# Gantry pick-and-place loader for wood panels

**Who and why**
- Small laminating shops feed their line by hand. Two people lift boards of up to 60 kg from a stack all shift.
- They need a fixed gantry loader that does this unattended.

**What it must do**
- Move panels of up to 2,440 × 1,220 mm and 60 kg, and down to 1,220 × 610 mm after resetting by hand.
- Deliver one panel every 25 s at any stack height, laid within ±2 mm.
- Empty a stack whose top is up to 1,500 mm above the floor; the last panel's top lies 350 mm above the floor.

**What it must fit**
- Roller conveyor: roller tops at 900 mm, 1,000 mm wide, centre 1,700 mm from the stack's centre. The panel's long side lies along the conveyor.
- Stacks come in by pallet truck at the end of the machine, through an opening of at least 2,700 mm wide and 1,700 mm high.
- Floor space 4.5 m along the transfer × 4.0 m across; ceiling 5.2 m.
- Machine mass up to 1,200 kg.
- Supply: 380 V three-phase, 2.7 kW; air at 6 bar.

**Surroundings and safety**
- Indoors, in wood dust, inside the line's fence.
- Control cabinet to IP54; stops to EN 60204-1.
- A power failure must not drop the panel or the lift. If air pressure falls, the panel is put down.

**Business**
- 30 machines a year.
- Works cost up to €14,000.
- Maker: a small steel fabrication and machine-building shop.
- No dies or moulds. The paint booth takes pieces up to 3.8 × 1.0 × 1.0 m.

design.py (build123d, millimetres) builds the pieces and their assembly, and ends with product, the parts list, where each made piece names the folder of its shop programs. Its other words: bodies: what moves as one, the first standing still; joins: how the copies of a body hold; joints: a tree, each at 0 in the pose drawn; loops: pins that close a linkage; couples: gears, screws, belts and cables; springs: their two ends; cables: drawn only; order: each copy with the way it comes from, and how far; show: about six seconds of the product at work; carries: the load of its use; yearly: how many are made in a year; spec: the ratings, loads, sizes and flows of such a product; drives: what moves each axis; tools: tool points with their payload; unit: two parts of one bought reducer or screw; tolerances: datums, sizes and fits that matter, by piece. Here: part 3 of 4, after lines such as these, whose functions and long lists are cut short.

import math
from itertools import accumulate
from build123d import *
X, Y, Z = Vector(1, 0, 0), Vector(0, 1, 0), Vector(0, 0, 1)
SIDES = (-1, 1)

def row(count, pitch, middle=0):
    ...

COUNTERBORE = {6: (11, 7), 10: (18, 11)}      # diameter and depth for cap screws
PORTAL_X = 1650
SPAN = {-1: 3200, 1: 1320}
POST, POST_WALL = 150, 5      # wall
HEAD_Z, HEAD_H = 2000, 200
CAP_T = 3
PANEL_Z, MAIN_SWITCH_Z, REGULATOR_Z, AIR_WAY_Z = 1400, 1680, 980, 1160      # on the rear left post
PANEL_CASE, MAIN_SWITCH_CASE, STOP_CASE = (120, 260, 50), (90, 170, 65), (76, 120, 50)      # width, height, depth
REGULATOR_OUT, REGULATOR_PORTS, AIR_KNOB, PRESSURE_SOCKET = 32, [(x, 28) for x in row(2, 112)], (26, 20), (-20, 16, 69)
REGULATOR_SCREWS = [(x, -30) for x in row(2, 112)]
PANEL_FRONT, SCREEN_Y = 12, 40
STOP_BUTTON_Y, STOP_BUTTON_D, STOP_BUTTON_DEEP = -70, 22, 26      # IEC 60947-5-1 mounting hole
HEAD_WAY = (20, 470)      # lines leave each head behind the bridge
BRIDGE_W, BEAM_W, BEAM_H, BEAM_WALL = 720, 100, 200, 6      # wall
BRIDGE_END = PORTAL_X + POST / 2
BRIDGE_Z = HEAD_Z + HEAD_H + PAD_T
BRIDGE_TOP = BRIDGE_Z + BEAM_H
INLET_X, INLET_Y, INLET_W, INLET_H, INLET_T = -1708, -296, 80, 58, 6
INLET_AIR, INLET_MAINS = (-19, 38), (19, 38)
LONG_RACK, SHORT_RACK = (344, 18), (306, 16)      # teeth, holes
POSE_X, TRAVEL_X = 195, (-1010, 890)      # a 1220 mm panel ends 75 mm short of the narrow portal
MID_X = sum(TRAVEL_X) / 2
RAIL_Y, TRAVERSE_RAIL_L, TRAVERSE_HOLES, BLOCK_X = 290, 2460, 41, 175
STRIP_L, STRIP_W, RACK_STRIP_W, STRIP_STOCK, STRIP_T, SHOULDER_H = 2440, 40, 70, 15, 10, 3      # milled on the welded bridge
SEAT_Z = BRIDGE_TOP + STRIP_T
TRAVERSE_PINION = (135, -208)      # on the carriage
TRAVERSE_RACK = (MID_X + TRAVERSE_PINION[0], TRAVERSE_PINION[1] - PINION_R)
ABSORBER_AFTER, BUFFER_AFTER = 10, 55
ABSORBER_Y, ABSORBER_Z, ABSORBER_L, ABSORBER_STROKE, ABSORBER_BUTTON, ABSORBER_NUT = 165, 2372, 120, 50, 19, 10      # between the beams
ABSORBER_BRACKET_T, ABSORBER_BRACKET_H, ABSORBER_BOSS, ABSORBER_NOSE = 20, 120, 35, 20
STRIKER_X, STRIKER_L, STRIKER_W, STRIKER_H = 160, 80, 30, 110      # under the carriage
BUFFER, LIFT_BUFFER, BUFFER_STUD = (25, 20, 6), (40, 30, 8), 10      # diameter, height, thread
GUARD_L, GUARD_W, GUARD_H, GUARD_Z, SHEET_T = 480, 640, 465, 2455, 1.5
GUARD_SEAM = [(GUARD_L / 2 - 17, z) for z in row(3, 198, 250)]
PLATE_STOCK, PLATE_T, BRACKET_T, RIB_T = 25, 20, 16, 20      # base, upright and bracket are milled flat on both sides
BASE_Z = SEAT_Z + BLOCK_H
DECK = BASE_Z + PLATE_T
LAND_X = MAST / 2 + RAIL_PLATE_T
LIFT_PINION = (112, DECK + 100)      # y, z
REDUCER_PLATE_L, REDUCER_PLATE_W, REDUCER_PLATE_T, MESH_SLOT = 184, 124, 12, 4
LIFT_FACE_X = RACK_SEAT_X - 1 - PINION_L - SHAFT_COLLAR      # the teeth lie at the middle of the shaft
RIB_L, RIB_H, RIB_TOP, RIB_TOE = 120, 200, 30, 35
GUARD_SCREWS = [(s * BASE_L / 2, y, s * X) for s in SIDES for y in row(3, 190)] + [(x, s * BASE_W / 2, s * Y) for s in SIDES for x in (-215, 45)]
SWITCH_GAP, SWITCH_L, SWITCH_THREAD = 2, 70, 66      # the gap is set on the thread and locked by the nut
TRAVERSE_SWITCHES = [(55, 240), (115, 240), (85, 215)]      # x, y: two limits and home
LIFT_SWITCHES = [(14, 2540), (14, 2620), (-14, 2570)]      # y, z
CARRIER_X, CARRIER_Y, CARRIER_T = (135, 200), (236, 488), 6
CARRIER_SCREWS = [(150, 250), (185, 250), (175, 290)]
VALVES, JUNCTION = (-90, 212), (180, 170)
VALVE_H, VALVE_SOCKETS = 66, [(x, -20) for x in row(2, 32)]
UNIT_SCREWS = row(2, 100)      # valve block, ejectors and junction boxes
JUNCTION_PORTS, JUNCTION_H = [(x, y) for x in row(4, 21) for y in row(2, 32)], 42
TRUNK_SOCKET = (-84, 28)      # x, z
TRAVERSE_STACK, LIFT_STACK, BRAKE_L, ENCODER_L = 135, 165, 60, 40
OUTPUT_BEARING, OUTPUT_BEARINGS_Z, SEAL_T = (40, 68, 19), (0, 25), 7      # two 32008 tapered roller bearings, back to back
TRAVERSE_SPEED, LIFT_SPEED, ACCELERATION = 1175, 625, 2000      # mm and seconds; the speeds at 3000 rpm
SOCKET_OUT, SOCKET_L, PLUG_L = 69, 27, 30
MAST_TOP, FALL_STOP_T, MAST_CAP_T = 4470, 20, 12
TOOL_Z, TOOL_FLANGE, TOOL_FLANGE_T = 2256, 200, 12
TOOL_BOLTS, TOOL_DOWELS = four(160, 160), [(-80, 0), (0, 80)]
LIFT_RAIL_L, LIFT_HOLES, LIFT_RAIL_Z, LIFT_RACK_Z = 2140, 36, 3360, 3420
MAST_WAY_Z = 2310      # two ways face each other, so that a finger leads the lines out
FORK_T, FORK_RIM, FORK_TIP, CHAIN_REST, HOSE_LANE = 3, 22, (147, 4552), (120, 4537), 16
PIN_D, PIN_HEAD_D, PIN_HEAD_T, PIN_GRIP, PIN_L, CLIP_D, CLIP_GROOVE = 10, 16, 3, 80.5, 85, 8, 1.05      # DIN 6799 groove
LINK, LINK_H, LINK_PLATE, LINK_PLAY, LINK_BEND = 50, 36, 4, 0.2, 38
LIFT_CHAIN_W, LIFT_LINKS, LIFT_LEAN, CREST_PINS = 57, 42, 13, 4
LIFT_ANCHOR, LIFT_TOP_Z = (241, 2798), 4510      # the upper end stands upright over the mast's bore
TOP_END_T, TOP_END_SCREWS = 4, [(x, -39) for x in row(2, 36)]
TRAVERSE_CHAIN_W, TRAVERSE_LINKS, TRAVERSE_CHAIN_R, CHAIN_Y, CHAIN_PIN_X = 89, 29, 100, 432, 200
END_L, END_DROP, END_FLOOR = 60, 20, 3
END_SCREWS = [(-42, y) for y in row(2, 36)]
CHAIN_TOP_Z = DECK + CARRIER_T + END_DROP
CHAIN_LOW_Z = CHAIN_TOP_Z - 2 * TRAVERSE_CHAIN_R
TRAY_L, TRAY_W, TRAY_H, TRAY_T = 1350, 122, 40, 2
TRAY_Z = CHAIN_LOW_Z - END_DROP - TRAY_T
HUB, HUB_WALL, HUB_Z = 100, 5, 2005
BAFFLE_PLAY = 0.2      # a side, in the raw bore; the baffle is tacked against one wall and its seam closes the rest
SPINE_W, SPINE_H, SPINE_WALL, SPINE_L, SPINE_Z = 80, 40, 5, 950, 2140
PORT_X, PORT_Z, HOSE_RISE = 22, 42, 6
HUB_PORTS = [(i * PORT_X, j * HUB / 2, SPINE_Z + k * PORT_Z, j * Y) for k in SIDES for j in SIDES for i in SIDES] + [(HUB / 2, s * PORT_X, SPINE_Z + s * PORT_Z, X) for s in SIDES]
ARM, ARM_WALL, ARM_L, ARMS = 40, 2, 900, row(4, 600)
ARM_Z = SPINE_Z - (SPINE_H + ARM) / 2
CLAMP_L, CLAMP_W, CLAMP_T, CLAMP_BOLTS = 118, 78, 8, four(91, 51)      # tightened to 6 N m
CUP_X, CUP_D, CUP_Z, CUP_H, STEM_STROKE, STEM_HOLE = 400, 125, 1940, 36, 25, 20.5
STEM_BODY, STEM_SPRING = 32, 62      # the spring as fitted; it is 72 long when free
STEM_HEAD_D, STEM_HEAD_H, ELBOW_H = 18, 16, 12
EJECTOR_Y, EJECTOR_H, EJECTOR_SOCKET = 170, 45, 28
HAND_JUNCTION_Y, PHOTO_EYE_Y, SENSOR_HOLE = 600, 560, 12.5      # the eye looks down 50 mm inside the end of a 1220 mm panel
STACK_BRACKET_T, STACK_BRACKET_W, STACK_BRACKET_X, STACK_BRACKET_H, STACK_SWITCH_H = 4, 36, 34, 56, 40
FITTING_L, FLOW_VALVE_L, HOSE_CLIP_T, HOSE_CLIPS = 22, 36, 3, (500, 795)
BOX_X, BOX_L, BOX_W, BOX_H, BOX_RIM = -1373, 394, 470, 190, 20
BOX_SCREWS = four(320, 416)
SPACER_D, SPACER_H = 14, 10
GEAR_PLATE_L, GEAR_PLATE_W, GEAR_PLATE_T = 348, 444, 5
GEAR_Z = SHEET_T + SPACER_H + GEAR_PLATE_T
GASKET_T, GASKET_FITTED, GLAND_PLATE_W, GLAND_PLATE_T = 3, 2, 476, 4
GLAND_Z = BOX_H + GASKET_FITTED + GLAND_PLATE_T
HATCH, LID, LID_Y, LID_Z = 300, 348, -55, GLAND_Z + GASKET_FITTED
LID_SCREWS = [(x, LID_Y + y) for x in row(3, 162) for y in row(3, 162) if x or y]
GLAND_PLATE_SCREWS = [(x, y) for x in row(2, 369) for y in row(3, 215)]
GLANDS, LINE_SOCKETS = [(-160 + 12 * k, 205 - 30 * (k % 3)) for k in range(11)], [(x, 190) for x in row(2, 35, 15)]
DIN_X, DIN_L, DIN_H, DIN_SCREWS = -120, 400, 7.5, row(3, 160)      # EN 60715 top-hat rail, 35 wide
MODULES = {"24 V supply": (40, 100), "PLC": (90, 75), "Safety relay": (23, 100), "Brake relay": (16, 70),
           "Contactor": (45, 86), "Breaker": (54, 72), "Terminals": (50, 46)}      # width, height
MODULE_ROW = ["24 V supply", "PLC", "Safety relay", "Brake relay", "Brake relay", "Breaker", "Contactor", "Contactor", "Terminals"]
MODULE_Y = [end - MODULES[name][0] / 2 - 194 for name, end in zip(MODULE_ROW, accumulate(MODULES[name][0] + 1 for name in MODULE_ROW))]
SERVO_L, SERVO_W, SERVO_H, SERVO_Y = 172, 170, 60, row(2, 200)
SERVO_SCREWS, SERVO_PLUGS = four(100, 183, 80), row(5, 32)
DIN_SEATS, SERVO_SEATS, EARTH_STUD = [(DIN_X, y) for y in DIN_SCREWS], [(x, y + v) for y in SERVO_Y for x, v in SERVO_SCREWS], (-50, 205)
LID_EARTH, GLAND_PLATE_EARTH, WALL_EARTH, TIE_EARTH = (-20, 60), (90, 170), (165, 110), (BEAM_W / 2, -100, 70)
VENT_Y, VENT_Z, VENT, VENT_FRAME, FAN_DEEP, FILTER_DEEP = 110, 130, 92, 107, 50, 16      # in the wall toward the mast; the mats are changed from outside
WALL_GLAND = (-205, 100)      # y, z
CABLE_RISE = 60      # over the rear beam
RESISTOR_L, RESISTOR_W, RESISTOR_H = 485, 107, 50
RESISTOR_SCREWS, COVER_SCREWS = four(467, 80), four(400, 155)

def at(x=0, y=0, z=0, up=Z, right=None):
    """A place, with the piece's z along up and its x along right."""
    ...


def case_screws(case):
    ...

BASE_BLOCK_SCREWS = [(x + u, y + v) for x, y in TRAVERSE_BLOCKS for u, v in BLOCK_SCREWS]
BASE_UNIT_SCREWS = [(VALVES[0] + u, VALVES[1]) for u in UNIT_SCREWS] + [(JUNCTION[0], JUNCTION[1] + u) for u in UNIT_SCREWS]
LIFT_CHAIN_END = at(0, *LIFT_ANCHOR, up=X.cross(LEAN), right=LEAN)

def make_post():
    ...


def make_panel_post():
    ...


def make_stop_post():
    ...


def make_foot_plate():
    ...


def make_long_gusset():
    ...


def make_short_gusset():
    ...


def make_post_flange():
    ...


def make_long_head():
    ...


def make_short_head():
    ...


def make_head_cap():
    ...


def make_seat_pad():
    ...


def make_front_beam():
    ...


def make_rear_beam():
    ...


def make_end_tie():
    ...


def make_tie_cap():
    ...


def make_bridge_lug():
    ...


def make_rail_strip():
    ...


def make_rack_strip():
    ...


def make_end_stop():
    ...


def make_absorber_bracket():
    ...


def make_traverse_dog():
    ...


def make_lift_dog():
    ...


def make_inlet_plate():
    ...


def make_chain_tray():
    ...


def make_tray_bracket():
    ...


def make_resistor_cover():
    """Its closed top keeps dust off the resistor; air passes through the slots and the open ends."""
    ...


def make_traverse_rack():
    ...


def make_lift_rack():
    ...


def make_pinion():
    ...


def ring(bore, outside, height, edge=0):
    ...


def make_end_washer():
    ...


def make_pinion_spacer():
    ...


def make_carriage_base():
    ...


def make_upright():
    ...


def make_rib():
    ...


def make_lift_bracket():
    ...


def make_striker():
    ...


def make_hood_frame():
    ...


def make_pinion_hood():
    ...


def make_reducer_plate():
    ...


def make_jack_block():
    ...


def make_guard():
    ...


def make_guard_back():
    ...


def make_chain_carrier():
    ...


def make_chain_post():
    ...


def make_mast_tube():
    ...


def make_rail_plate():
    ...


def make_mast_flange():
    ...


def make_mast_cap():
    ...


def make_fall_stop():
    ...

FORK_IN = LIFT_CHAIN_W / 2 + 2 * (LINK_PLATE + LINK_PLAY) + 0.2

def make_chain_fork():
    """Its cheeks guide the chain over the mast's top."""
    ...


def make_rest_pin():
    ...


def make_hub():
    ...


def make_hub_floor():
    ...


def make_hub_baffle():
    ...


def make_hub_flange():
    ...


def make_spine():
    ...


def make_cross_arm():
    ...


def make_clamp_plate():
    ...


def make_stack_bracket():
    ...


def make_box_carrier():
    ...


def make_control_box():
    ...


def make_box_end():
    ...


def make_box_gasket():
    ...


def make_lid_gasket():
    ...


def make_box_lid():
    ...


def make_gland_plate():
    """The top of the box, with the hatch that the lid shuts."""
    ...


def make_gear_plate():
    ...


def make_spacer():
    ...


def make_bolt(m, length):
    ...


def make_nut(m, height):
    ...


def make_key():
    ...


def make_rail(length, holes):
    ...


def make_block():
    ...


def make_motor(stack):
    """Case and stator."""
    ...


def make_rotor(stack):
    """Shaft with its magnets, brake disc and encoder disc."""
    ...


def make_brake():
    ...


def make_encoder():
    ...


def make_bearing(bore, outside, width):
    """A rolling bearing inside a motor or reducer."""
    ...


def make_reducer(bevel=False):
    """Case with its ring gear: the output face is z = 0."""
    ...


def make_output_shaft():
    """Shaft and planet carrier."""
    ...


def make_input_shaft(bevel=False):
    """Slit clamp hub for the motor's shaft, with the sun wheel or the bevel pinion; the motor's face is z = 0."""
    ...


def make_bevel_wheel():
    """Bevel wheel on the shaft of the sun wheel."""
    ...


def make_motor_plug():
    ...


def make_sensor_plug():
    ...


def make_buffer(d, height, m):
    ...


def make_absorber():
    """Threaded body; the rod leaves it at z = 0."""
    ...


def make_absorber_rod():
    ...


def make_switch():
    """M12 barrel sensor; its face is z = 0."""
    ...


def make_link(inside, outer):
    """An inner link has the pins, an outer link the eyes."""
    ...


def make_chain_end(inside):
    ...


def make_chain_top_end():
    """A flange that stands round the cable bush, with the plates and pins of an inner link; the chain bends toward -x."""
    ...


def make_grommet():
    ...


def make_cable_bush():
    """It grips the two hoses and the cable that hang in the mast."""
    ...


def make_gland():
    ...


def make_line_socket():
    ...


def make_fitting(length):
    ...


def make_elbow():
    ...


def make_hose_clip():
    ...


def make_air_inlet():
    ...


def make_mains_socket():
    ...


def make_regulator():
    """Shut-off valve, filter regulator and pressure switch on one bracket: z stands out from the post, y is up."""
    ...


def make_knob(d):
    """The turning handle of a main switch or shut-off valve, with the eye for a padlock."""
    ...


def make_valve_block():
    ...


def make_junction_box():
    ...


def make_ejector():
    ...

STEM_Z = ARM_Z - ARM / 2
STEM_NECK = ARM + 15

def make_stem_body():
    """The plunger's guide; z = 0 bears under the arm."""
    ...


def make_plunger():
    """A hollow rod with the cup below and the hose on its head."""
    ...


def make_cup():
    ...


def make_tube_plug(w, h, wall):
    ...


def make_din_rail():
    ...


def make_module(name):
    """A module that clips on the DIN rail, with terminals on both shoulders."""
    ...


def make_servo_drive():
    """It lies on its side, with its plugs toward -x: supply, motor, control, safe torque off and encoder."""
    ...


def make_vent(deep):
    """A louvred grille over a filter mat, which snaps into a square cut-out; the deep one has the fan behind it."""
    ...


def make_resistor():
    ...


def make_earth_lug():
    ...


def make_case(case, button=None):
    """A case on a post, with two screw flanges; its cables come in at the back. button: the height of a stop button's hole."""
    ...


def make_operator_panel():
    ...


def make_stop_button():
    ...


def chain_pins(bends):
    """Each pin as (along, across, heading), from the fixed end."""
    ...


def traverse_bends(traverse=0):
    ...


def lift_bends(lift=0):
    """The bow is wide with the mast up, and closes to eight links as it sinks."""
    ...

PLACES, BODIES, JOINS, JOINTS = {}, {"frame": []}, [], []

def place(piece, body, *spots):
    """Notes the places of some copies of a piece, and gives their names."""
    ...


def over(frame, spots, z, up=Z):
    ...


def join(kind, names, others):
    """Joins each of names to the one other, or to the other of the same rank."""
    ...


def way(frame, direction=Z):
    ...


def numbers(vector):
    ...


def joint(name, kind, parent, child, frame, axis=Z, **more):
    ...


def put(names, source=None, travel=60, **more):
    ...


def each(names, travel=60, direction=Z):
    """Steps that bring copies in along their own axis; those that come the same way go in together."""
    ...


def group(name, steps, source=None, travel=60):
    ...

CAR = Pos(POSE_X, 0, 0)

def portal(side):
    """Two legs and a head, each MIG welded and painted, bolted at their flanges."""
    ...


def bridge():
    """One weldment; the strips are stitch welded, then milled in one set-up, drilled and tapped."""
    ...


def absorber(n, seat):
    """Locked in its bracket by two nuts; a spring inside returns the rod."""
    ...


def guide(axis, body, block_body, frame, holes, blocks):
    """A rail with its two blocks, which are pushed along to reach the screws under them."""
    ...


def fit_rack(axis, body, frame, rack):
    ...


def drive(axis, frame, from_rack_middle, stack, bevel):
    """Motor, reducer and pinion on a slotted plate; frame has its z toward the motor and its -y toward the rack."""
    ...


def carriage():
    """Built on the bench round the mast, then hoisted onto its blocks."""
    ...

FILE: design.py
def carriage_rear():
    """These cover a block's screws, and go on once the carriage is screwed down."""
    return [*each(place("Chain carrier", "carriage", CAR * Pos(0, 0, DECK))), *each(place("Screw M6x16", "carriage", *over(CAR, CARRIER_SCREWS, DECK + CARRIER_T))),
            *each(place("Junction box", "carriage", CAR_JUNCTION)), *each(place("Screw M5x30", "carriage", *over(CAR, BASE_UNIT_SCREWS[2:], DECK + 20))),
            *each(place("Sensor plug", "carriage", *CAR_PORTS)), *each(place("Trunk plug", "carriage", CAR_JUNCTION * TRUNK_PLUG), 20)]


def guard():
    frame = CAR * Pos(0, 0, GUARD_Z)
    front, back = place("Guard", "carriage", frame), place("Guard back", "carriage", frame)
    seam = [frame * at(x, s * GUARD_W / 2, z, s * Y) for s in SIDES for x, z in GUARD_SEAM]
    nuts = place("Clinch nut", "carriage", *[spot * at(z=-2 * SHEET_T, up=-Z) for spot in seam])
    join("press", nuts, back)
    screws = place("Button screw", "carriage", *seam, *[CAR * at(x, y, BASE_Z + PLATE_T / 2, out) * Pos(0, 0, SHEET_T) for x, y, out in GUARD_SCREWS])
    return [put(front, path=[[0, 0, 80], [-600, 0, 0]]), *group("guard back", [put(back), *each(nuts, 20)], X, 100), *each(screws, 20)]


def cup_frame():
    hub, flange = place("Hub", "mast", CAR * Pos(0, 0, HUB_Z + CAP_T)), place("Hub flange", "mast", CAR * Pos(0, 0, TOOL_Z - TOOL_FLANGE_T))
    floor, spines = place("Hub floor", "mast", CAR * Pos(0, 0, HUB_Z)), place("Spine", "mast", *[CAR * at(0, 0, SPINE_Z, s * Z) for s in SIDES])
    baffle = place("Hub baffle", "mast", CAR * Pos(BAFFLE_PLAY, 0, SPINE_Z + SPINE_H / 2 - CAP_T))
    join("weld", baffle + flange + floor + spines, hub)      # airtight
    plugs = place("Spine plug", "mast", *[CAR * at(0, s * (HUB / 2 + SPINE_L), SPINE_Z, s * Y) for s in SIDES])
    join("press", plugs, spines)
    ports = [CAR * at(*port) for port in HUB_PORTS]
    order = [put(hub), put(baffle, Z, 100), put(floor, -Z), *each(spines, 60, Y), put(flange, Z), *each(plugs),
             *each(place("Flow valve", "mast", *ports[:len(STEMS)]) + place("Hose fitting", "mast", *ports[len(STEMS):]), 30)]
    top = SPINE_Z + SPINE_H / 2
    for k, y in enumerate(ARMS):
        arm = place("Cross arm", "mast", CAR * Pos(0, y, ARM_Z))
        plugs = place("Arm plug", "mast", *[CAR * at(s * ARM_L / 2, y, ARM_Z, s * X) for s in SIDES])
        join("press", plugs, arm)
        steps = [put(arm), *each(plugs)]
        for n, stem in list(enumerate(STEMS, 1))[2 * k:2 * k + 2]:
            body, sensing = f"cup {n}", n == len(STEMS)
            joint(body, "slide", "mast", body, stem, range=[0, STEM_STROKE])
            steps += [put(place("Stem body", "mast", stem) + place("Plunger", body, stem) + place("Stem spring", "mast", stem * Pos(0, 0, -STEM_BODY - STEM_SPRING)), -Z, 80),
                      *each(place("Stack bracket", "mast", stem * Pos(0, 0, ARM)) if sensing else []),
                      *each(place("Stem nut", "mast", stem * Pos(0, 0, ARM + STACK_BRACKET_T * sensing))), *each(place("Cup", body, stem * Pos(0, 0, CUP_Z - STEM_Z)), 40, -Z),
                      *each(place("Hose elbow", body, ELBOWS[n - 1]))]
        order += [*group(f"arm {k + 1}", steps, -Z, 200),
                  put(place("Clamp plate", "mast", CAR * Pos(0, y, top)), Z), put(place("Clamp plate", "mast", CAR * Pos(0, y, STEM_Z - CLAMP_T)), -Z),
                  *each(place("Clamp bolt", "mast", *over(CAR * Pos(0, y), CLAMP_BOLTS, top + CLAMP_T)), 130),
                  *each(place("Clamp nut", "mast", *over(CAR * Pos(0, y), CLAMP_BOLTS, STEM_Z - CLAMP_T, -Z)))]
    leaf = STEMS[-1] * Pos(STACK_BRACKET_X - STACK_BRACKET_T / 2, 0, ARM + STACK_SWITCH_H)
    nuts = place("Switch nut", "mast", *[leaf * at(s * STACK_BRACKET_T / 2, up=s * X) for s in SIDES], *[CAR * at(0, PHOTO_EYE_Y, SPINE_Z + s * SPINE_H / 2, s * Z) for s in SIDES])
    order += [put(nuts[:1], Z), *each(place("Proximity switch", "mast", STACK_SWITCH) + place("Photo eye", "mast", PHOTO_EYE), 80), *each(nuts[1:]),
              *each(place("Ejector", "mast", *EJECTORS) + place("Junction box", "mast", HAND_JUNCTION)),
              *each(place("Screw M5x30", "mast", *[unit * Pos(u, 0, 20) for unit in (*EJECTORS, HAND_JUNCTION) for u in UNIT_SCREWS])),
              *each(place("Sensor plug", "mast", *EJECTOR_PLUGS, *HAND_PORTS)), *each(place("Trunk plug", "mast", HAND_JUNCTION * TRUNK_PLUG), 20)]
    clips = [(0, s * y) for s in SIDES for y in HOSE_CLIPS]
    order += [*each(place("Hose clip", "mast", *over(CAR, clips, top))), *each(place("Button screw", "mast", *over(CAR, clips, top + HOSE_CLIP_T)))]
    return [*group("cup frame", order, -Z, 400), *each(place("Tool screw", "mast", *over(CAR, TOOL_BOLTS, TOOL_Z - TOOL_FLANGE_T, -Z)), 300)]


def earth(name, nut=False):
    """Ring terminal, toothed washer and screw on a masked spot; on sheet, a nut behind."""
    seat = EARTHS[name]
    return [*each(place("Earth lug", "frame", seat), 20), *each(place("Toothed washer", "frame", seat * Pos(0, 0, 1)), 20),
            *each(place("Button screw", "frame", seat * Pos(0, 0, 1.6)), 40), *each(place("Nut M5", "frame", seat * at(z=-SHEET_T, up=-Z)) if nut else [], 15)]


def lid():
    """It goes on once the box is wired."""
    return [*each(place("Lid gasket", "frame", BOX * Pos(0, 0, LID_Z - GASKET_FITTED / 2))),
            *group("lid", [put(place("Box lid", "frame", BOX * Pos(0, 0, LID_Z))), *earth("lid", nut=True)], Z, 100),
            *each(place("Button screw", "frame", *over(BOX, LID_SCREWS, LID_Z + SHEET_T)))]


def control_box():
    box, plate = place("Control box", "frame", BOX), place("Gear plate", "frame", BOX * Pos(0, 0, GEAR_Z - GEAR_PLATE_T))
    ends = place("Box end", "frame", *[BOX * at(0, s * (BOX_W / 2 - SHEET_T), 0, s * Y, -s * X) for s in SIDES])
    nuts = place("Clinch nut", "frame", *over(BOX, GLAND_PLATE_SCREWS, BOX_H - SHEET_T, -Z))
    rail, drives = place("DIN rail", "frame", BOX * Pos(DIN_X, 0, GEAR_Z)), place("Servo drive", "frame", *[BOX * Pos(0, y, GEAR_Z) for y in SERVO_Y])
    screws = place("Button screw", "frame", *over(BOX, DIN_SEATS, GEAR_Z + 1), *over(BOX, SERVO_SEATS, GEAR_Z + 3))
    modules = [name for piece, y in zip(MODULE_ROW, MODULE_Y) for name in place(piece, "frame", BOX * Pos(DIN_X, y, GEAR_Z + DIN_H))]
    vents = [name for piece, s in zip(("Fan", "Exit filter"), SIDES) for name in place(piece, "frame", BOX * at(BOX_L / 2, s * VENT_Y, VENT_Z, X))]
    wall = BOX * at(BOX_L / 2, *WALL_GLAND, X)
    join("weld", ends, box)      # TIG, tight all round
    join("press", nuts, box)
    join("snap", modules, rail)
    join("snap", vents, box)
    pressed = [put([name], path=[[0, 0, -10], [-x / 4, 0, 0], [0, 0, 60]]) for name, (x, _) in zip(nuts, GLAND_PLATE_SCREWS)]
    return [*group("control box", [put(box), *each(ends), *pressed, *earth("wall", nut=True), *each(place("Gland", "frame", wall)),
                                   *each(place("Gland nut", "frame", wall * at(z=-SHEET_T, up=-Z)), 20)], Z, 300),
            *each(place("Spacer", "frame", *over(BOX, BOX_SCREWS, SHEET_T)), 300),
            *group("gear plate", [put(plate), *earth("gear plate"), *each(rail + drives), *each(screws, 80), *each(modules)], Z, 300),
            *each(place("Screw M6x25", "frame", *over(BOX, BOX_SCREWS, GEAR_Z)), 300), *each(vents),
            *each(place("Box gasket", "frame", BOX * Pos(0, 0, BOX_H + GASKET_FITTED / 2))),
            *group("gland plate", [put(place("Gland plate", "frame", BOX * Pos(0, 0, GLAND_Z - GLAND_PLATE_T))), *earth("gland plate")], Z),
            *each(place("Button screw", "frame", *over(BOX, GLAND_PLATE_SCREWS, GLAND_Z))),
            *each(place("Gland", "frame", *over(BOX, GLANDS, GLAND_Z)) + place("Line socket", "frame", *over(BOX, LINE_SOCKETS, GLAND_Z)))]


def services():
    """What is worked from the floor: the panel, main switch and air valve on the rear left post, and a second stop button on the post across from it."""
    grommets = place("Grommet", "frame", AIR_WAY, PANEL, MAIN_SWITCH, STOP_BOX)
    join("snap", grommets, ["Panel post-1"] * 3 + ["Stop post-1"])
    order = each(grommets)
    for name, piece, seat, turns, knob in (("main switch", "Main switch", MAIN_SWITCH, "Main switch knob", Pos(0, 0, MAIN_SWITCH_CASE[2])),
                                           ("air valve", "Filter regulator", REGULATOR, "Air valve knob", at(*AIR_KNOB, REGULATOR_OUT, Y))):
        pair = place(piece, "frame", seat) + place(turns, name, seat * knob)
        joint(name, "hinge", "frame", name, seat * knob, range=[0, 90], holds_by=pair)
        order.append(put(pair, way(seat)))
    screws = [spot for seat, case in ((PANEL, PANEL_CASE), (MAIN_SWITCH, MAIN_SWITCH_CASE), (STOP_BOX, STOP_CASE)) for spot in over(seat, case_screws(case), 3)]
    return [*order, *each(place("Air inlet", "frame", INLET * Pos(*INLET_AIR, INLET_T)) + place("Mains socket", "frame", INLET * Pos(*INLET_MAINS, INLET_T))),
            *each(place("Operator panel", "frame", PANEL) + place("Stop box", "frame", STOP_BOX)),
            *each(place("Screw M6x16", "frame", *over(REGULATOR, REGULATOR_SCREWS, 3)) + place("Button screw", "frame", *screws)),
            *each(place("Sensor plug", "carriage", *VALVE_PLUGS) + place("Sensor plug", "frame", PRESSURE_PLUG)),
            *each(place("Stop button", "frame", PANEL * Pos(0, STOP_BUTTON_Y, PANEL_CASE[2]), STOP_BOX * Pos(0, 0, STOP_CASE[2])))]


def resistor():
    return [*each(place("Spacer", "frame", *over(RESISTOR, RESISTOR_SCREWS, 0))), *each(place("Braking resistor", "frame", RESISTOR * Pos(0, 0, SPACER_H))),
            *each(place("Screw M6x20", "frame", *over(RESISTOR, RESISTOR_SCREWS, SPACER_H + 2))),
            *each(place("Resistor cover", "frame", RESISTOR), 100), *each(place("Button screw", "frame", *over(RESISTOR, COVER_SCREWS, SHEET_T)))]


def chain(axis, body, start, bends):
    """Inner and outer links in turn, each hinged on the one before."""
    names = []
    for k, ((u, v, heading), bend) in enumerate(zip(chain_pins(bends), bends)):
        link, frame = f"{axis.lower()} chain {k + 1}", start * Pos(u, 0, v) * Rot(0, -heading, 0)
        names += place(f"{axis} {'outer' if k % 2 else 'inner'} link", link, frame)
        joint(link, "hinge", body, link, frame, -Y, range=[round(-bend, 3), round(LINK_BEND - bend, 3)], limp=True)
        LINKS.setdefault(axis, []).append((link, frame))
        body = link
    return names


def chains():
    fixed, moving, anchor = Pos(MID_X + CHAIN_PIN_X, CHAIN_Y, CHAIN_LOW_Z), CAR * Pos(CHAIN_PIN_X, CHAIN_Y, CHAIN_TOP_Z), CAR * LIFT_CHAIN_END
    lying = place("Traverse chain end", "frame", fixed) + chain("Traverse", "frame", fixed, traverse_bends()) + place("Traverse chain end", "carriage", moving)
    standing = place("Lift chain end", "carriage", anchor) + chain("Lift", "carriage", anchor, lift_bends()) + place("Lift chain top end", "mast", CAR * at(z=MAST_TOP + FORK_T, right=-Y))
    screws = [name for body, end in (("frame", fixed), ("carriage", moving), ("carriage", anchor)) for name in place("Button screw", body, *over(end, END_SCREWS, END_FLOOR - END_DROP))]
    screws += place("Hood screw", "mast", *over(CAR, TOP_END_SCREWS, MAST_TOP + FORK_T + TOP_END_T))
    rest = CAR * at(-FORK_IN - FORK_T, *CHAIN_REST, X)
    return [put(lying, Z, 100), put(standing, Z, 150), *each(screws, 40), *each(place("Nut M5", "frame", *over(fixed, END_SCREWS, -END_DROP - TRAY_T, -Z))),
            *each(place("Rest pin", "mast", rest), 100, -Z), *each(place("Clip", "mast", rest * Pos(0, 0, PIN_GRIP)), 30, -X)]


BOX = Pos(BOX_X, 0, BRIDGE_Z)
RESISTOR = at(MID_X, BEAM_W - BRIDGE_W / 2, BRIDGE_Z + BEAM_H / 2, Y)
EARTHS = {"gear plate": BOX * Pos(*EARTH_STUD, GEAR_Z), "lid": BOX * at(*LID_EARTH, LID_Z, -Z, -X), "gland plate": BOX * at(*GLAND_PLATE_EARTH, GLAND_Z - GLAND_PLATE_T, -Z, -X),
          "wall": BOX * at(SHEET_T - BOX_L / 2, *WALL_EARTH, X), "bridge": Pos(BEAM_W / 2 - BRIDGE_END, 0, BRIDGE_Z + BEAM_H / 2) * at(*TIE_EARTH, X, Z)}
INLET = at(INLET_X, INLET_Y, BRIDGE_TOP, X)
ABSORBERS = [at(x + STRIKER_X + s * (STRIKER_L / 2 + ABSORBER_AFTER + ABSORBER_BUTTON + ABSORBER_STROKE + ABSORBER_NOSE + ABSORBER_BRACKET_T / 2), ABSORBER_Y, ABSORBER_Z, -s * X)
             for x, s in zip(TRAVEL_X, SIDES)]
PANEL, MAIN_SWITCH, REGULATOR, AIR_WAY = (at(-PORTAL_X, (SPAN[-1] + POST) / 2, z, Y, -X) for z in (PANEL_Z, MAIN_SWITCH_Z, REGULATOR_Z, AIR_WAY_Z))
STOP_BOX = at(PORTAL_X + POST / 2, -SPAN[1] / 2, PANEL_Z, X)
PRESSURE_PLUG, TRUNK_PLUG = REGULATOR * at(*PRESSURE_SOCKET, Y), at(TRUNK_SOCKET[0], 0, TRUNK_SOCKET[1], -X)
SWITCHES = over(CAR, TRAVERSE_SWITCHES, SEAT_Z + SWITCH_GAP) + [CAR * at(LAND_X + STRIP_T + SWITCH_GAP, y, z, X) for y, z in LIFT_SWITCHES]
CAR_JUNCTION = CAR * at(*JUNCTION, DECK, Z, -Y)
CAR_PORTS = over(CAR_JUNCTION, [JUNCTION_PORTS[k] for k in (1, 0, 2, 6, 5, 7, 3, 4)], JUNCTION_H)
VALVE_PLUGS = over(CAR * Pos(*VALVES, DECK), VALVE_SOCKETS, VALVE_H)
STEMS = [CAR * at(s * CUP_X, y, STEM_Z, Z, -s * X) for y in ARMS for s in SIDES]
ELBOWS = [CAR * at(s * CUP_X, y, STEM_Z + STEM_NECK + STEM_HEAD_H, Z, -s * X - math.copysign(3, y) * Y) for y in ARMS for s in SIDES]
STACK_SWITCH = STEMS[-1] * at(STEM_HEAD_D / 2 + SWITCH_GAP, 0, ARM + STACK_SWITCH_H, X)
PHOTO_EYE = CAR * Pos(0, PHOTO_EYE_Y, SPINE_Z - SPINE_H / 2 - 12)

EJECTORS = [CAR * at(SPINE_W / 2, s * EJECTOR_Y, SPINE_Z, X) for s in SIDES]
EJECTOR_PLUGS = [ejector * Pos(EJECTOR_SOCKET, 0, EJECTOR_H) for ejector in EJECTORS]
HAND_JUNCTION = CAR * at(SPINE_W / 2, HAND_JUNCTION_Y, SPINE_Z, X)
HAND_PORTS = over(HAND_JUNCTION, [JUNCTION_PORTS[k] for k in (3, 1, 7, 5)], JUNCTION_H)
PLUGS, LINKS = {}, {}

ORDER = [*portal(-1), *portal(1), *bridge(), *[step for n, seat in enumerate(ABSORBERS, 1) for step in absorber(n, seat)], *resistor(),
         *[step for s in SIDES for step in guide("Traverse", "frame", "carriage", Pos(MID_X, s * RAIL_Y, SEAT_Z), TRAVERSE_HOLES, row(2, 2 * BLOCK_X, POSE_X - MID_X))],
         *fit_rack("Traverse", "frame", Pos(*TRAVERSE_RACK, SEAT_Z), LONG_RACK),
         *group("carriage", carriage(), Z, 300), *each(place("Screw M6x20", "carriage", *over(CAR, BASE_BLOCK_SCREWS, DECK - COUNTERBORE[6][1]))),
         *drive("Lift", CAR * at(LIFT_FACE_X, *LIFT_PINION, -X, Z), LIFT_PINION[1] - LIFT_RACK_Z, LIFT_STACK, True),
         *drive("Traverse", CAR * Pos(*TRAVERSE_PINION, DECK + REDUCER_PLATE_T), POSE_X - MID_X, TRAVERSE_STACK, False),
         *carriage_rear(), *cup_frame(), *earth("bridge"), *control_box(), *services(), *chains(), *lid(), *guard()]


# ---------------------------------------------------------------- Cables and hoses
def run(body, d, *corners, frame=Location()):
    """A stretch that lies on one body: straights between corners, which are rounded to four and a half diameters where there is room."""
    line = [(frame * Pos(*corner)).position for corner in corners]
    ways = [(b - a).normalized() for a, b in zip(line, line[1:])]
    turns = [0, *(math.tan(math.radians(a.get_angle(b)) / 2) for a, b in zip(ways, ways[1:])), 0]
    room = [((b - a).length - 1) / max(s + t, 1e-6) for a, b, s, t in zip(line, line[1:], turns, turns[1:])]
    points = [(line[0], ways[0])]
    for k in range(1, len(line) - 1):
        a, b, radius = ways[k - 1], ways[k], min(4.5 * d, room[k - 1], room[k])
        crown = line[k] + (b - a).normalized() * radius * (math.hypot(1, turns[k]) - 1)
        points += [(line[k] - a * radius * turns[k], a), (crown, (a + b).normalized()), (line[k] + b * radius * turns[k], b)]
    return [[body, numbers(p), numbers(heading)] for p, heading in [*points, (line[-1], ways[-1])]]


def curve(body, first, last, *points, frame=Location()):
    """A stretch that hangs freely through points, leaving along first and arriving along last."""
    line = [(frame * Pos(*p)).position for p in points]
    ways = [first, *(((b - a).normalized() + (c - b).normalized()).normalized() for a, b, c in zip(line, line[1:], line[2:])), last]
    return [[body, numbers(p), numbers(heading)] for p, heading in zip(line, ways)]


def in_chain(axis, lane):
    return [[body, numbers((frame * Pos(LINK / 2, lane)).position), numbers(way(frame, X))] for body, frame in LINKS[axis]]


def cable(d, *stretches, finish="black rubber"):
    return {"d": d, "finish": finish, "through": [point for stretch in stretches for point in stretch]}


def hose(d, *stretches):
    return cable(d, *stretches, finish="#d8352a plastic")


def out(frame, *distances):
    return [tuple((frame * Pos(0, 0, z)).position) for z in distances]


def terminal(k, side=1, shift=0):
    """Where a wire enters the k-th module on the DIN rail."""
    return BOX_X + DIN_X + side * 38, MODULE_Y[k] + shift, BRIDGE_Z + GEAR_Z + DIN_H + MODULES[MODULE_ROW[k]][1] - 18


def to_terminal(k, side=1, shift=0, high=140):
    x, y, z = terminal(k, side, shift)
    return [(x, y, BRIDGE_Z + high), (x, y, z)]


def to_servo(drive, plug, high=115):
    y, z = SERVO_Y[drive] + SERVO_PLUGS[plug], BRIDGE_Z + GEAR_Z + 22
    return [(BOX_X - 56, y, BRIDGE_Z + high), (BOX_X - 56, y, z), (BOX_X - 18, y, z)]


def to_gland(k, start):
    """From a terminal or plug in the control box up through a gland."""
    x, y = BOX_X + GLANDS[k][0], GLANDS[k][1]
    return [*start[::-1], (x, y, start[0][2]), (x, y, BRIDGE_TOP + CABLE_RISE)]


def in_tray(x, lane, d):
    y, floor, end = CHAIN_Y + lane, TRAY_Z + TRAY_T + d / 2 + 1, MID_X + CHAIN_PIN_X - END_L
    return [(x, y, floor), (end - 200, y, floor), (end - 60, y, CHAIN_LOW_Z), (end + 30, y, CHAIN_LOW_Z)]


def on_carriage(d, lane, x, *corners):
    """Out of the traverse chain, and in through the guard at x."""
    return run("carriage", d, (CHAIN_PIN_X - 30, CHAIN_Y + lane, CHAIN_TOP_Z), (x, CHAIN_Y + lane, CHAIN_TOP_Z), *corners, frame=CAR)


def to_carriage(d, gland, start, lane):
    """From the control box along the tray and through the traverse chain."""
    x = BOX_X + GLANDS[gland][0]
    return run("frame", d, *to_gland(gland, start), (x, CHAIN_Y + lane, BRIDGE_TOP + CABLE_RISE), *in_tray(x, lane, d)), in_chain("Traverse", lane)


def trunk(d, gland, start, lane, x, *corners):
    return cable(d, *to_carriage(d, gland, start, lane), on_carriage(d, lane, x, *corners))


def down_the_post(side, u, v, z):
    """From above a head's grommet, along inside the head and down its post to z; u and v are the line's place in the bundle."""
    x, y, post_x, post_y = side * (PORTAL_X - HEAD_WAY[0]) + u, HEAD_WAY[1] + v, side * PORTAL_X + u, v - side * SPAN[side] / 2
    middle = HEAD_Z + HEAD_H / 2 + v
    return [(x, y, TRAY_Z + 9), (x, y, middle), (post_x, post_y, middle), (post_x, post_y, z)]


def to_plug(name, x, high=0):
    """Up behind the lift reducer at x, and over it to a motor's plug."""
    u, y, z = (CAR.inverse() * PLUGS[name] * Pos(0, 0, PLUG_L)).position
    last = [(x, 100, z + high), (u, y + 70, z + high), (u, y, z + high)] if high else [(x, y, z)]
    return x, (x, 276, CHAIN_TOP_Z), (x, 276, z + high), *last, (u, y, z)


def to_lift_chain(lane, z):
    """Across the carriage at height z, and up into the lift chain."""
    below, mouth = (tuple((LIFT_CHAIN_END * Pos(u, -lane)).position) for u in (-END_L - 50, -25))
    return [(lane, below[1], z), below, mouth]


def up_the_mast(d, lane, side, *corners):
    """Through the lift chain, straight on down inside the mast, and out on that side to the cup frame."""
    x, z = 0.65 * lane, MAST_WAY_Z - 6
    return in_chain("Lift", -lane), run("mast", d, (lane, 0, LIFT_TOP_Z - LINK / 2), (lane, 0, MAST_TOP - 100), (x, -side * 20, MAST_TOP - 500), (x, -side * 20, z),
                                        (x, side * 85, z), (*corners[0][:2], z), *corners, frame=CAR)


def air_lines():
    inlet, out_y = out(INLET * Pos(*INLET_AIR), INLET_T + 28)[0], -BRIDGE_W / 2 - 20
    down, up = ([*down_the_post(-1, 7 * s, -10, AIR_WAY_Z), *out(AIR_WAY * Pos(-7 * s, 0), 50), *out(REGULATOR * at(*port, REGULATOR_OUT, Y), 30, 0)]
                for s, port in zip(SIDES, REGULATOR_PORTS[::-1]))
    lines = [hose(12, curve("frame", X, Y, inlet, (-1590, -318, 2484), (-1500, -336, 2464), (-1440, -374, 2402), (-1375, -384, 2322), (-1280, out_y, 2296), (-1010, out_y, 2292),
                            (-945, out_y, 2352), (-1010, -385, 2416), (-1150, -352, 2444), (-1250, -344, 2421), (-1335, -345, 2432), (-1395, -335, 2488), (-1440, -270, 2500),
                            (-1520, -120, 2470), (-1600, 100, 2425)), run("frame", 12, (-1600, 200, 2425), (-1600, down[0][1], 2425), *down)),
             hose(12, run("frame", 12, *up[::-1], *in_tray(-1520, 0, 12)), in_chain("Traverse", 0), on_carriage(12, 0, VALVES[0], (VALVES[0], VALVES[1] + 50, CHAIN_TOP_Z)))]
    for (u, _), (_, y, z, _), s in zip(VALVE_SOCKETS, HUB_PORTS[len(STEMS):], SIDES):
        x, high = VALVES[0] + u, DECK + 142 - 10 * s
        lines.append(hose(12, run("carriage", 12, (x, VALVES[1], DECK + VALVE_H + 20), (x, VALVES[1], high), *to_lift_chain(HOSE_LANE * s, high), frame=CAR),
                          *up_the_mast(12, HOSE_LANE * s, s, ((SPINE_W + EJECTOR_H) / 2, s * EJECTOR_Y, SPINE_Z + 37))))
        lines.append(hose(8, run("mast", 8, (SPINE_W / 2 + EJECTOR_H + 14, s * EJECTOR_Y, SPINE_Z), (135, s * EJECTOR_Y, SPINE_Z), (135, y, z), (HUB / 2 + FITTING_L, y, z), frame=CAR)))
    mouth, clipped = HUB / 2 + FLOW_VALVE_L, SPINE_Z + SPINE_H / 2 + HOSE_RISE
    inner = [(PORT_X, mouth, SPINE_Z - PORT_Z), (45, 150, 2078), (150, 195, 2046), (275, 215, 2075)]
    outer = [(PORT_X, mouth, SPINE_Z + PORT_Z), (PORT_X, 160, SPINE_Z + PORT_Z), (PORT_X, 240, clipped + 7), (PORT_X, 380, clipped + 7), (PORT_X, HOSE_CLIPS[0] - 20, clipped),
             (PORT_X, 850, clipped), (220, 810, clipped)]
    for n, elbow in enumerate(ELBOWS, 1):      # the free end of each hose rides up and down with its plunger
        x, y, _ = (CAR.inverse() * elbow).position
        i, j = math.copysign(1, x), math.copysign(1, y)
        start = (run("mast", 8, *[(i * u, j * v, z) for u, v, z in outer], frame=CAR) if abs(y) > HOSE_CLIPS[0] else
                 curve("mast", j * Y, Vector(3 * i, j, 2).normalized(), *[(i * u, j * v, z) for u, v, z in inner], frame=CAR))
        lines.append(hose(8, start, run(f"cup {n}", 8, (FITTING_L + 10, 0, ELBOW_H), (FITTING_L, 0, ELBOW_H), frame=elbow)))
    return lines


def wiring():
    SUPPLY, PLC, SAFETY, TRAVERSE_BRAKE, LIFT_BRAKE, BREAKER, K2, K1, TERMINALS = range(len(MODULE_ROW))
    POWER, MOTOR, CONTROL, STO, ENCODER = range(len(SERVO_PLUGS))
    socket, high, front = out(INLET * Pos(*INLET_MAINS), INLET_T + 28)[0], BRIDGE_TOP + CABLE_RISE, PANEL_CASE[2] - PANEL_FRONT
    feed, switched = ([*down_the_post(-1, 6 * s, 11, MAIN_SWITCH_Z), *out(MAIN_SWITCH * Pos(-6 * s, 0), MAIN_SWITCH_CASE[2] - PANEL_FRONT)] for s in SIDES)
    panel, mains, stop = to_gland(0, to_terminal(SAFETY, -1, 6, 150)), (BOX_X + GLANDS[1][0], GLANDS[1][1]), to_gland(10, to_terminal(SAFETY, 1, 9, 160))
    beside_tray = (BRIDGE_W / 2 + 5, TRAY_Z + 3)
    lines = [cable(10, run("frame", 10, socket, (-1600, *socket[1:]), (-1500, socket[1], 2462), (-1500, -170, 2440), (-1580, 0, 2425), (-1580, feed[0][1], 2425), *feed)),
             cable(10, run("frame", 10, *to_terminal(TERMINALS, -1, 6, 100)[::-1], (*mains, BRIDGE_Z + 160), (*mains, high), (mains[0], switched[0][1], high), *switched)),
             cable(8, run("frame", 8, *panel, (panel[-1][0], HEAD_WAY[1], high), *down_the_post(-1, 0, 0, PANEL_Z), *out(PANEL, front))),
             *[cable(3, run("frame", 3, (x, -12, front), (x, -12, 8), (x, STOP_BUTTON_Y, 8), (x, STOP_BUTTON_Y, PANEL_CASE[2] - STOP_BUTTON_DEEP), frame=PANEL))
               for x in row(2, 10)],      # the stop button's two channels
             cable(6, run("frame", 6, *stop, (stop[-1][0], beside_tray[0], high), (stop[-1][0], *beside_tray), (1450, *beside_tray),
                          *down_the_post(1, 0, 0, PANEL_Z), *out(STOP_BOX, STOP_CASE[2] - STOP_BUTTON_DEEP))),
             cable(4, run("frame", 4, *out(PRESSURE_PLUG, PLUG_L, PLUG_L + 40), *out(AIR_WAY * Pos(0, 14), PRESSURE_SOCKET[2], -30), *out(PANEL * Pos(-14, 0), -30, front))),
             trunk(9, 2, to_servo(1, MOTOR, 140), 38, *to_plug("lift motor", -154, 42)),
             trunk(9, 3, to_servo(0, MOTOR, 150), 27.5, *to_plug("traverse motor", -138)),
             trunk(6, 4, to_terminal(LIFT_BRAKE, 1, 3, 128), 18, *to_plug("lift brake", -123, 74)),
             trunk(6, 5, to_terminal(TRAVERSE_BRAKE, 1, 3, 162), 10.5, *to_plug("traverse brake", -108)),
             trunk(7, 6, to_servo(1, ENCODER, 120), -11, *to_plug("lift encoder", -72, 88)),
             trunk(7, 7, to_servo(0, ENCODER, 125), -20, *to_plug("traverse encoder", -56)),
             cable(8, *to_carriage(8, 8, to_terminal(PLC, 1, 25, 152), -29), on_carriage(8, -29, 88, (88, 276, CHAIN_TOP_Z), (88, 276, DECK + 148), (70, 232, DECK + 148),
                                                                                       (0, 232, DECK + 148), *to_lift_chain(0, DECK + 148)[1:]),
                   *up_the_mast(8, 0, 1, (-8, 125, SPINE_Z + 70), (90, 260, SPINE_Z + 12), (68, 440, SPINE_Z), *out(CAR.inverse() * HAND_JUNCTION * TRUNK_PLUG, PLUG_L))),
             trunk(8, 9, to_terminal(PLC, 1, 38, 135), -39, 110, (110, 335, CHAIN_TOP_Z), *out(CAR.inverse() * CAR_JUNCTION * TRUNK_PLUG, PLUG_L + 35, PLUG_L))]
    for k, (switch, port) in enumerate(zip(SWITCHES, CAR_PORTS)):
        (x, y, _), (u, v, z) = out(switch, SWITCH_L + 6 * k)[0], out(port, PLUG_L)[0]
        high = DECK + (92 if k < 3 else RIB_H - 25) + 6 * k      # the lift's leads pass over a rib
        lines.append(cable(4, run("carriage", 4, *out(switch, SWITCH_L, SWITCH_L + 6 * k)[:1 + k // 3], (x, y, high), (u, v, high), (u, v, z))))
    for k, (plug, port) in enumerate(zip(VALVE_PLUGS, CAR_PORTS[len(SWITCHES):])):
        (x, y, z), (u, v, w), high = out(plug, PLUG_L)[0], out(port, PLUG_L)[0], DECK + 120 - 6 * k
        lines.append(cable(4, run("carriage", 4, (x, y, z), (x, y, high), (POSE_X - 48, y, high), (POSE_X - 25, VALVES[1], high), (POSE_X + 120, VALVES[1], high), (u, v, high), (u, v, w))))
    leads = [out(EJECTOR_PLUGS[0], PLUG_L, PLUG_L + 40), out(EJECTOR_PLUGS[1], PLUG_L, PLUG_L + 20), out(STACK_SWITCH, SWITCH_L, 255),
             [*out(PHOTO_EYE, SWITCH_L, SWITCH_L + 20), (POSE_X + 135, PHOTO_EYE_Y + 50, SPINE_Z + 70)]]
    lines += [cable(4, run("mast", 4, *lead, *out(port, PLUG_L + 32, PLUG_L))) for lead, port in zip(leads, HAND_PORTS)]
    (y, z), end = WALL_GLAND, out(RESISTOR * Pos(18 - RESISTOR_L / 2, 0), SPACER_H + 12)[0]
    lines.append(cable(6, run("frame", 6, *to_servo(1, POWER, z)[::-1], (BOX_X + 40, y, BRIDGE_Z + z), (BOX_X + BOX_L / 2 + 50, y, BRIDGE_Z + z), (BOX_X + BOX_L, *end[1:]), end)))
    gate, conveyor = ([(BOX_X + x, y, BRIDGE_Z + z) for z in (168, GLAND_Z - 10)] for x, y in LINE_SOCKETS)
    wires = [(5, to_terminal(TERMINALS, 1, -18, 118), to_terminal(BREAKER, 1, 0, 118)), (3, to_terminal(TERMINALS, -1, -12, 172), to_terminal(SUPPLY, -1, -2, 172)),
             (3, to_terminal(SAFETY, -1, -9, 142), to_terminal(PLC, -1, 10, 142)), (4, gate, to_terminal(SAFETY, 1, 0, 168)), (4, conveyor, to_terminal(PLC, 1, 0, 168)),
             *[(2, to_terminal(SUPPLY, 1, shift, 155), [(BOX_X + BOX_L / 2 - FAN_DEEP, shift - VENT_Y - 45, BRIDGE_Z + 155)]) for shift in (10, 16)],
             (5, to_terminal(BREAKER, -1, 0, 115), to_terminal(K2, -1, 0, 115)), (5, to_terminal(K2, 1, 10, 118), to_terminal(K1, -1, 10, 118)),
             (5, to_terminal(K1, 1, 10, 112), to_servo(0, POWER, 112)), (5, to_terminal(K1, 1, -16, 118), to_servo(1, POWER, 118)),
             (3, to_terminal(BREAKER, -1, 15, 162), to_terminal(SUPPLY, -1, -10, 162)), (3, to_terminal(SUPPLY, 1, 0, 122), to_terminal(PLC, 1, -30, 122)),
             (3, to_terminal(SUPPLY, -1, 10, 130), to_terminal(SAFETY, -1, -6, 130)), (3, to_terminal(SAFETY, 1, 6, 145), to_terminal(K1, 1, -4, 145)),
             (3, to_terminal(SAFETY, 1, -6, 140), to_terminal(K2, 1, -10, 140))]
    for k, relay in enumerate((TRAVERSE_BRAKE, LIFT_BRAKE)):
        wires += [(3, to_terminal(PLC, 1, 30 * k - 15, 114 + 20 * k), to_servo(k, CONTROL, 114 + 20 * k)),      # motion and limit switches
                  (3, to_terminal(SAFETY, 1, 12 * k - 9, 122), to_servo(k, CONTROL, 122)),      # quick stop
                  (4, to_terminal(SAFETY, 1, 6 * k - 3, 130), to_servo(k, STO, 130)),      # both channels of safe torque off
                  (3, to_terminal(SAFETY, -1, 3 * k - 3, 124 + 6 * k), to_terminal(relay, -1, 5, 124 + 6 * k)), (3, to_terminal(relay, 1, -4, 118), to_servo(k, CONTROL, 118))]
    lines += [cable(d, run("frame", d, *a[::-1], *b), finish="black rubber" if d > 3 else "blue plastic") for d, a, b in wires]
    for k, (name, seat) in enumerate(EARTHS.items()):
        start = [socket, (socket[0] + 30, socket[1] + 25, socket[2])] if name == "bridge" else to_terminal(TERMINALS, 1, 20 - 5 * k, 100 + 10 * k)[::-1]
        lines.append(cable(3, run("frame", 3, *start, *out(seat * Pos(13, 0), 25 if k else 80, 1)), finish="green plastic"))
    return lines


# ---------------------------------------------------------------- One loading cycle
def cycle(*stations):
    """Eased moves through stations (traverse, lift) within the drives' speed and acceleration, with both chains rolling along."""
    show, here = [], (0, 0)
    drawn = {"Traverse": traverse_bends(), "Lift": lift_bends()}

    def rolled(axis, bends):
        """The two pins at the ends of the bow are left to follow."""
        before_crest = bends[:1 - CREST_PINS] if axis == "Lift" else bends
        bow = [k for k, bend in enumerate(before_crest) if bend > max(before_crest) - 0.01]
        return {link: round(bend - rest, 3) for k, ((link, _), bend, rest) in enumerate(zip(LINKS[axis], bends, drawn[axis])) if k not in (bow[0], bow[-1])}

    for there in stations:
        strokes = [abs(b - a) for a, b in zip(here, there)]
        seconds = math.pi / 2 * max(strokes[0] / TRAVERSE_SPEED, strokes[1] / LIFT_SPEED, math.sqrt(2 * max(strokes) / ACCELERATION))
        count = math.ceil(math.dist(here, there) / (3 * LINK))
        clock = [seconds * math.acos(1 - 2 * k / count) / math.pi for k in range(count + 1)]
        for k in range(1, count + 1):
            x, z = (a + (b - a) * k / count for a, b in zip(here, there))
            links = {**rolled("Traverse", traverse_bends(x)), **rolled("Lift", lift_bends(z))}
            show.append({"move": {"traverse": round(x, 2), "lift": round(z, 2), **links}, "seconds": round(clock[k] - clock[k - 1], 3), "steady": True})
        here = there
    return show


def copies(piece, shape):
    return [spot * shape for spot in PLACES[piece]]


if __name__ == "__main__":
    assembly = Compound(children=[
        *copies("Post", make_post()),  # Post
        *copies("Panel post", make_panel_post()),  # Panel post
        *copies("Stop post", make_stop_post()),  # Stop post
        *copies("Foot plate", make_foot_plate()),  # Foot plate
        *copies("Long gusset", make_long_gusset()),  # Long gusset
        *copies("Short gusset", make_short_gusset()),  # Short gusset
        *copies("Post flange", make_post_flange()),  # Post flange
        *copies("Long head", make_long_head()),  # Long head
        *copies("Short head", make_short_head()),  # Short head
        *copies("Head cap", make_head_cap()),  # Head cap
        *copies("Seat pad", make_seat_pad()),  # Seat pad
        *copies("Front beam", make_front_beam()),  # Front beam
        *copies("Rear beam", make_rear_beam()),  # Rear beam
        *copies("End tie", make_end_tie()),  # End tie
        *copies("Tie cap", make_tie_cap()),  # Tie cap
        *copies("Bridge lug", make_bridge_lug()),  # Bridge lug
        *copies("Rail strip", make_rail_strip()),  # Rail strip
        *copies("Rack strip", make_rack_strip()),  # Rack strip
        *copies("End stop", make_end_stop()),  # End stop
        *copies("Absorber bracket", make_absorber_bracket()),  # Absorber bracket
        *copies("Traverse dog", make_traverse_dog()),  # Traverse dog
        *copies("Inlet plate", make_inlet_plate()),  # Inlet plate
        *copies("Chain tray", make_chain_tray()),  # Chain tray
        *copies("Tray bracket", make_tray_bracket()),  # Tray bracket
        *copies("Box carrier", make_box_carrier()),  # Box carrier
        *copies("Resistor cover", make_resistor_cover()),  # Resistor cover
        *copies("End washer", make_end_washer()),  # End washer
        *copies("Pinion spacer", make_pinion_spacer()),  # Pinion spacer
        *copies("Carriage base", make_carriage_base()),  # Carriage base
        *copies("Upright", make_upright()),  # Upright
        *copies("Rib", make_rib()),  # Rib
        *copies("Lift bracket", make_lift_bracket()),  # Lift bracket
        *copies("Striker", make_striker()),  # Striker
        *copies("Hood frame", make_hood_frame()),  # Hood frame
        *copies("Pinion hood", make_pinion_hood()),  # Pinion hood
        *copies("Reducer plate", make_reducer_plate()),  # Reducer plate
        *copies("Jack block", make_jack_block()),  # Jack block
        *copies("Chain carrier", make_chain_carrier()),  # Chain carrier
        *copies("Chain post", make_chain_post()),  # Chain post
        *copies("Guard", make_guard()),  # Guard
        *copies("Guard back", make_guard_back()),  # Guard back
        *copies("Mast tube", make_mast_tube()),  # Mast tube
        *copies("Rail plate", make_rail_plate()),  # Rail plate
        *copies("Lift dog", make_lift_dog()),  # Lift dog
        *copies("Mast flange", make_mast_flange()),  # Mast flange
        *copies("Mast cap", make_mast_cap()),  # Mast cap
        *copies("Fall stop", make_fall_stop()),  # Fall stop
        *copies("Chain fork", make_chain_fork()),  # Chain fork
        *copies("Hub", make_hub()),  # Hub
        *copies("Hub floor", make_hub_floor()),  # Hub floor
        *copies("Hub baffle", make_hub_baffle()),  # Hub baffle
        *copies("Hub flange", make_hub_flange()),  # Hub flange
        *copies("Spine", make_spine()),  # Spine
        *copies("Cross arm", make_cross_arm()),  # Cross arm
        *copies("Clamp plate", make_clamp_plate()),  # Clamp plate
        *copies("Stack bracket", make_stack_bracket()),  # Stack bracket
        *copies("Control box", make_control_box()),  # Control box
        *copies("Box end", make_box_end()),  # Box end
        *copies("Box gasket", make_box_gasket()),  # Box gasket
        *copies("Lid gasket", make_lid_gasket()),  # Lid gasket
        *copies("Box lid", make_box_lid()),  # Box lid
        *copies("Gland plate", make_gland_plate()),  # Gland plate
        *copies("Gear plate", make_gear_plate()),  # Gear plate
        *copies("Spacer", make_spacer()),  # Spacer
        *copies("Traverse rack", make_traverse_rack()),  # Traverse rack
        *copies("Lift rack", make_lift_rack()),  # Lift rack
        *copies("Pinion", make_pinion()),  # Pinion
        *copies("Traverse rail", make_rail(TRAVERSE_RAIL_L, TRAVERSE_HOLES)),  # Traverse rail
        *copies("Traverse block", make_block()),  # Traverse block
        *copies("Traverse motor", make_motor(TRAVERSE_STACK)),  # Traverse motor
        *copies("Traverse rotor", make_rotor(TRAVERSE_STACK)),  # Traverse rotor
        *copies("Traverse motor bearing", make_bearing(20, 47, 14)),  # Traverse motor bearing
        *copies("Traverse encoder", make_encoder()),  # Traverse encoder
        *copies("Traverse brake", make_brake()),  # Traverse brake
        *copies("Traverse reducer", make_reducer()),  # Traverse reducer
        *copies("Traverse input shaft", make_input_shaft()),  # Traverse input shaft
        *copies("Traverse output shaft", make_output_shaft()),  # Traverse output shaft
        *copies("Traverse output bearing", make_bearing(*OUTPUT_BEARING)),  # Traverse output bearing
        *copies("Traverse shaft seal", ring(*OUTPUT_BEARING[:2], SEAL_T)),  # Traverse shaft seal
        *copies("Traverse inner link", make_link(TRAVERSE_CHAIN_W, outer=False)),  # Traverse inner link
        *copies("Traverse outer link", make_link(TRAVERSE_CHAIN_W, outer=True)),  # Traverse outer link
        *copies("Traverse chain end", make_chain_end(TRAVERSE_CHAIN_W)),  # Traverse chain end
        *copies("Lift rail", make_rail(LIFT_RAIL_L, LIFT_HOLES)),  # Lift rail
        *copies("Lift block", make_block()),  # Lift block
        *copies("Lift motor", make_motor(LIFT_STACK)),  # Lift motor
        *copies("Lift rotor", make_rotor(LIFT_STACK)),  # Lift rotor
        *copies("Lift motor bearing", make_bearing(20, 47, 14)),  # Lift motor bearing
        *copies("Lift encoder", make_encoder()),  # Lift encoder
        *copies("Lift brake", make_brake()),  # Lift brake
        *copies("Lift bevel wheel", make_bevel_wheel()),  # Lift bevel wheel
        *copies("Lift reducer", make_reducer(bevel=True)),  # Lift reducer
        *copies("Lift input shaft", make_input_shaft(bevel=True)),  # Lift input shaft
        *copies("Lift output shaft", make_output_shaft()),  # Lift output shaft
        *copies("Lift output bearing", make_bearing(*OUTPUT_BEARING)),  # Lift output bearing
        *copies("Lift shaft seal", ring(*OUTPUT_BEARING[:2], SEAL_T)),  # Lift shaft seal
        *copies("Lift inner link", make_link(LIFT_CHAIN_W, outer=False)),  # Lift inner link
        *copies("Lift outer link", make_link(LIFT_CHAIN_W, outer=True)),  # Lift outer link
        *copies("Lift chain end", make_chain_end(LIFT_CHAIN_W)),  # Lift chain end
        *copies("Lift chain top end", make_chain_top_end()),  # Lift chain top end
        *copies("Rest pin", make_rest_pin()),  # Rest pin
        *copies("Key", make_key()),  # Key
        *copies("Motor plug", make_motor_plug()),  # Motor plug
        *copies("Brake plug", make_motor_plug()),  # Brake plug
        *copies("Encoder plug", make_motor_plug()),  # Encoder plug
        *copies("Trunk plug", make_motor_plug()),  # Trunk plug
        *copies("Sensor plug", make_sensor_plug()),  # Sensor plug
        *copies("Line socket", make_line_socket()),  # Line socket
        *copies("Buffer", make_buffer(*BUFFER)),  # Buffer
        *copies("Lift buffer", make_buffer(*LIFT_BUFFER)),  # Lift buffer
        *copies("Shock absorber", make_absorber()),  # Shock absorber
        *copies("Absorber rod", make_absorber_rod()),  # Absorber rod
        *copies("Absorber nut", make_nut(36, ABSORBER_NUT)),  # Absorber nut
        *copies("Proximity switch", make_switch()),  # Proximity switch
        *copies("Photo eye", make_switch()),  # Photo eye
        *copies("Junction box", make_junction_box()),  # Junction box
        *copies("Valve block", make_valve_block()),  # Valve block
        *copies("Filter regulator", make_regulator()),  # Filter regulator
        *copies("Air valve knob", make_knob(34)),  # Air valve knob
        *copies("Air inlet", make_air_inlet()),  # Air inlet
        *copies("Mains socket", make_mains_socket()),  # Mains socket
        *copies("Main switch", make_case(MAIN_SWITCH_CASE)),  # Main switch
        *copies("Main switch knob", make_knob(54)),  # Main switch knob
        *copies("Ejector", make_ejector()),  # Ejector
        *copies("Hose fitting", make_fitting(FITTING_L)),  # Hose fitting
        *copies("Flow valve", make_fitting(FLOW_VALVE_L)),  # Flow valve
        *copies("Hose elbow", make_elbow()),  # Hose elbow
        *copies("Hose clip", make_hose_clip()),  # Hose clip
        *copies("Stem body", make_stem_body()),  # Stem body
        *copies("Plunger", make_plunger()),  # Plunger
        *copies("Stem spring", ring(14, 17.2, STEM_SPRING)),  # Stem spring
        *copies("Cup", make_cup()),  # Cup
        *copies("Spine plug", make_tube_plug(SPINE_W, SPINE_H, SPINE_WALL)),  # Spine plug
        *copies("Arm plug", make_tube_plug(ARM, ARM, ARM_WALL)),  # Arm plug
        *copies("Grommet", make_grommet()),  # Grommet
        *copies("Cable bush", make_cable_bush()),  # Cable bush
        *copies("DIN rail", make_din_rail()),  # DIN rail
        *copies("Servo drive", make_servo_drive()),  # Servo drive
        *copies("24 V supply", make_module("24 V supply")),  # 24 V supply
        *copies("PLC", make_module("PLC")),  # PLC
        *copies("Safety relay", make_module("Safety relay")),  # Safety relay
        *copies("Brake relay", make_module("Brake relay")),  # Brake relay
        *copies("Contactor", make_module("Contactor")),  # Contactor
        *copies("Breaker", make_module("Breaker")),  # Breaker
        *copies("Terminals", make_module("Terminals")),  # Terminals
        *copies("Fan", make_vent(FAN_DEEP)),  # Fan
        *copies("Exit filter", make_vent(FILTER_DEEP)),  # Exit filter
        *copies("Braking resistor", make_resistor()),  # Braking resistor
        *copies("Earth lug", make_earth_lug()),  # Earth lug
        *copies("Toothed washer", ring(5.3, 10, 0.6)),  # Toothed washer
        *copies("Operator panel", make_operator_panel()),  # Operator panel
        *copies("Stop button", make_stop_button()),  # Stop button
        *copies("Stop box", make_case(STOP_CASE, 0)),  # Stop box
        *copies("Gland", make_gland()),  # Gland
        *copies("Gland nut", make_nut(16, 8)),  # Gland nut
        *copies("Flange bolt", make_bolt(12, 45)),  # Flange bolt
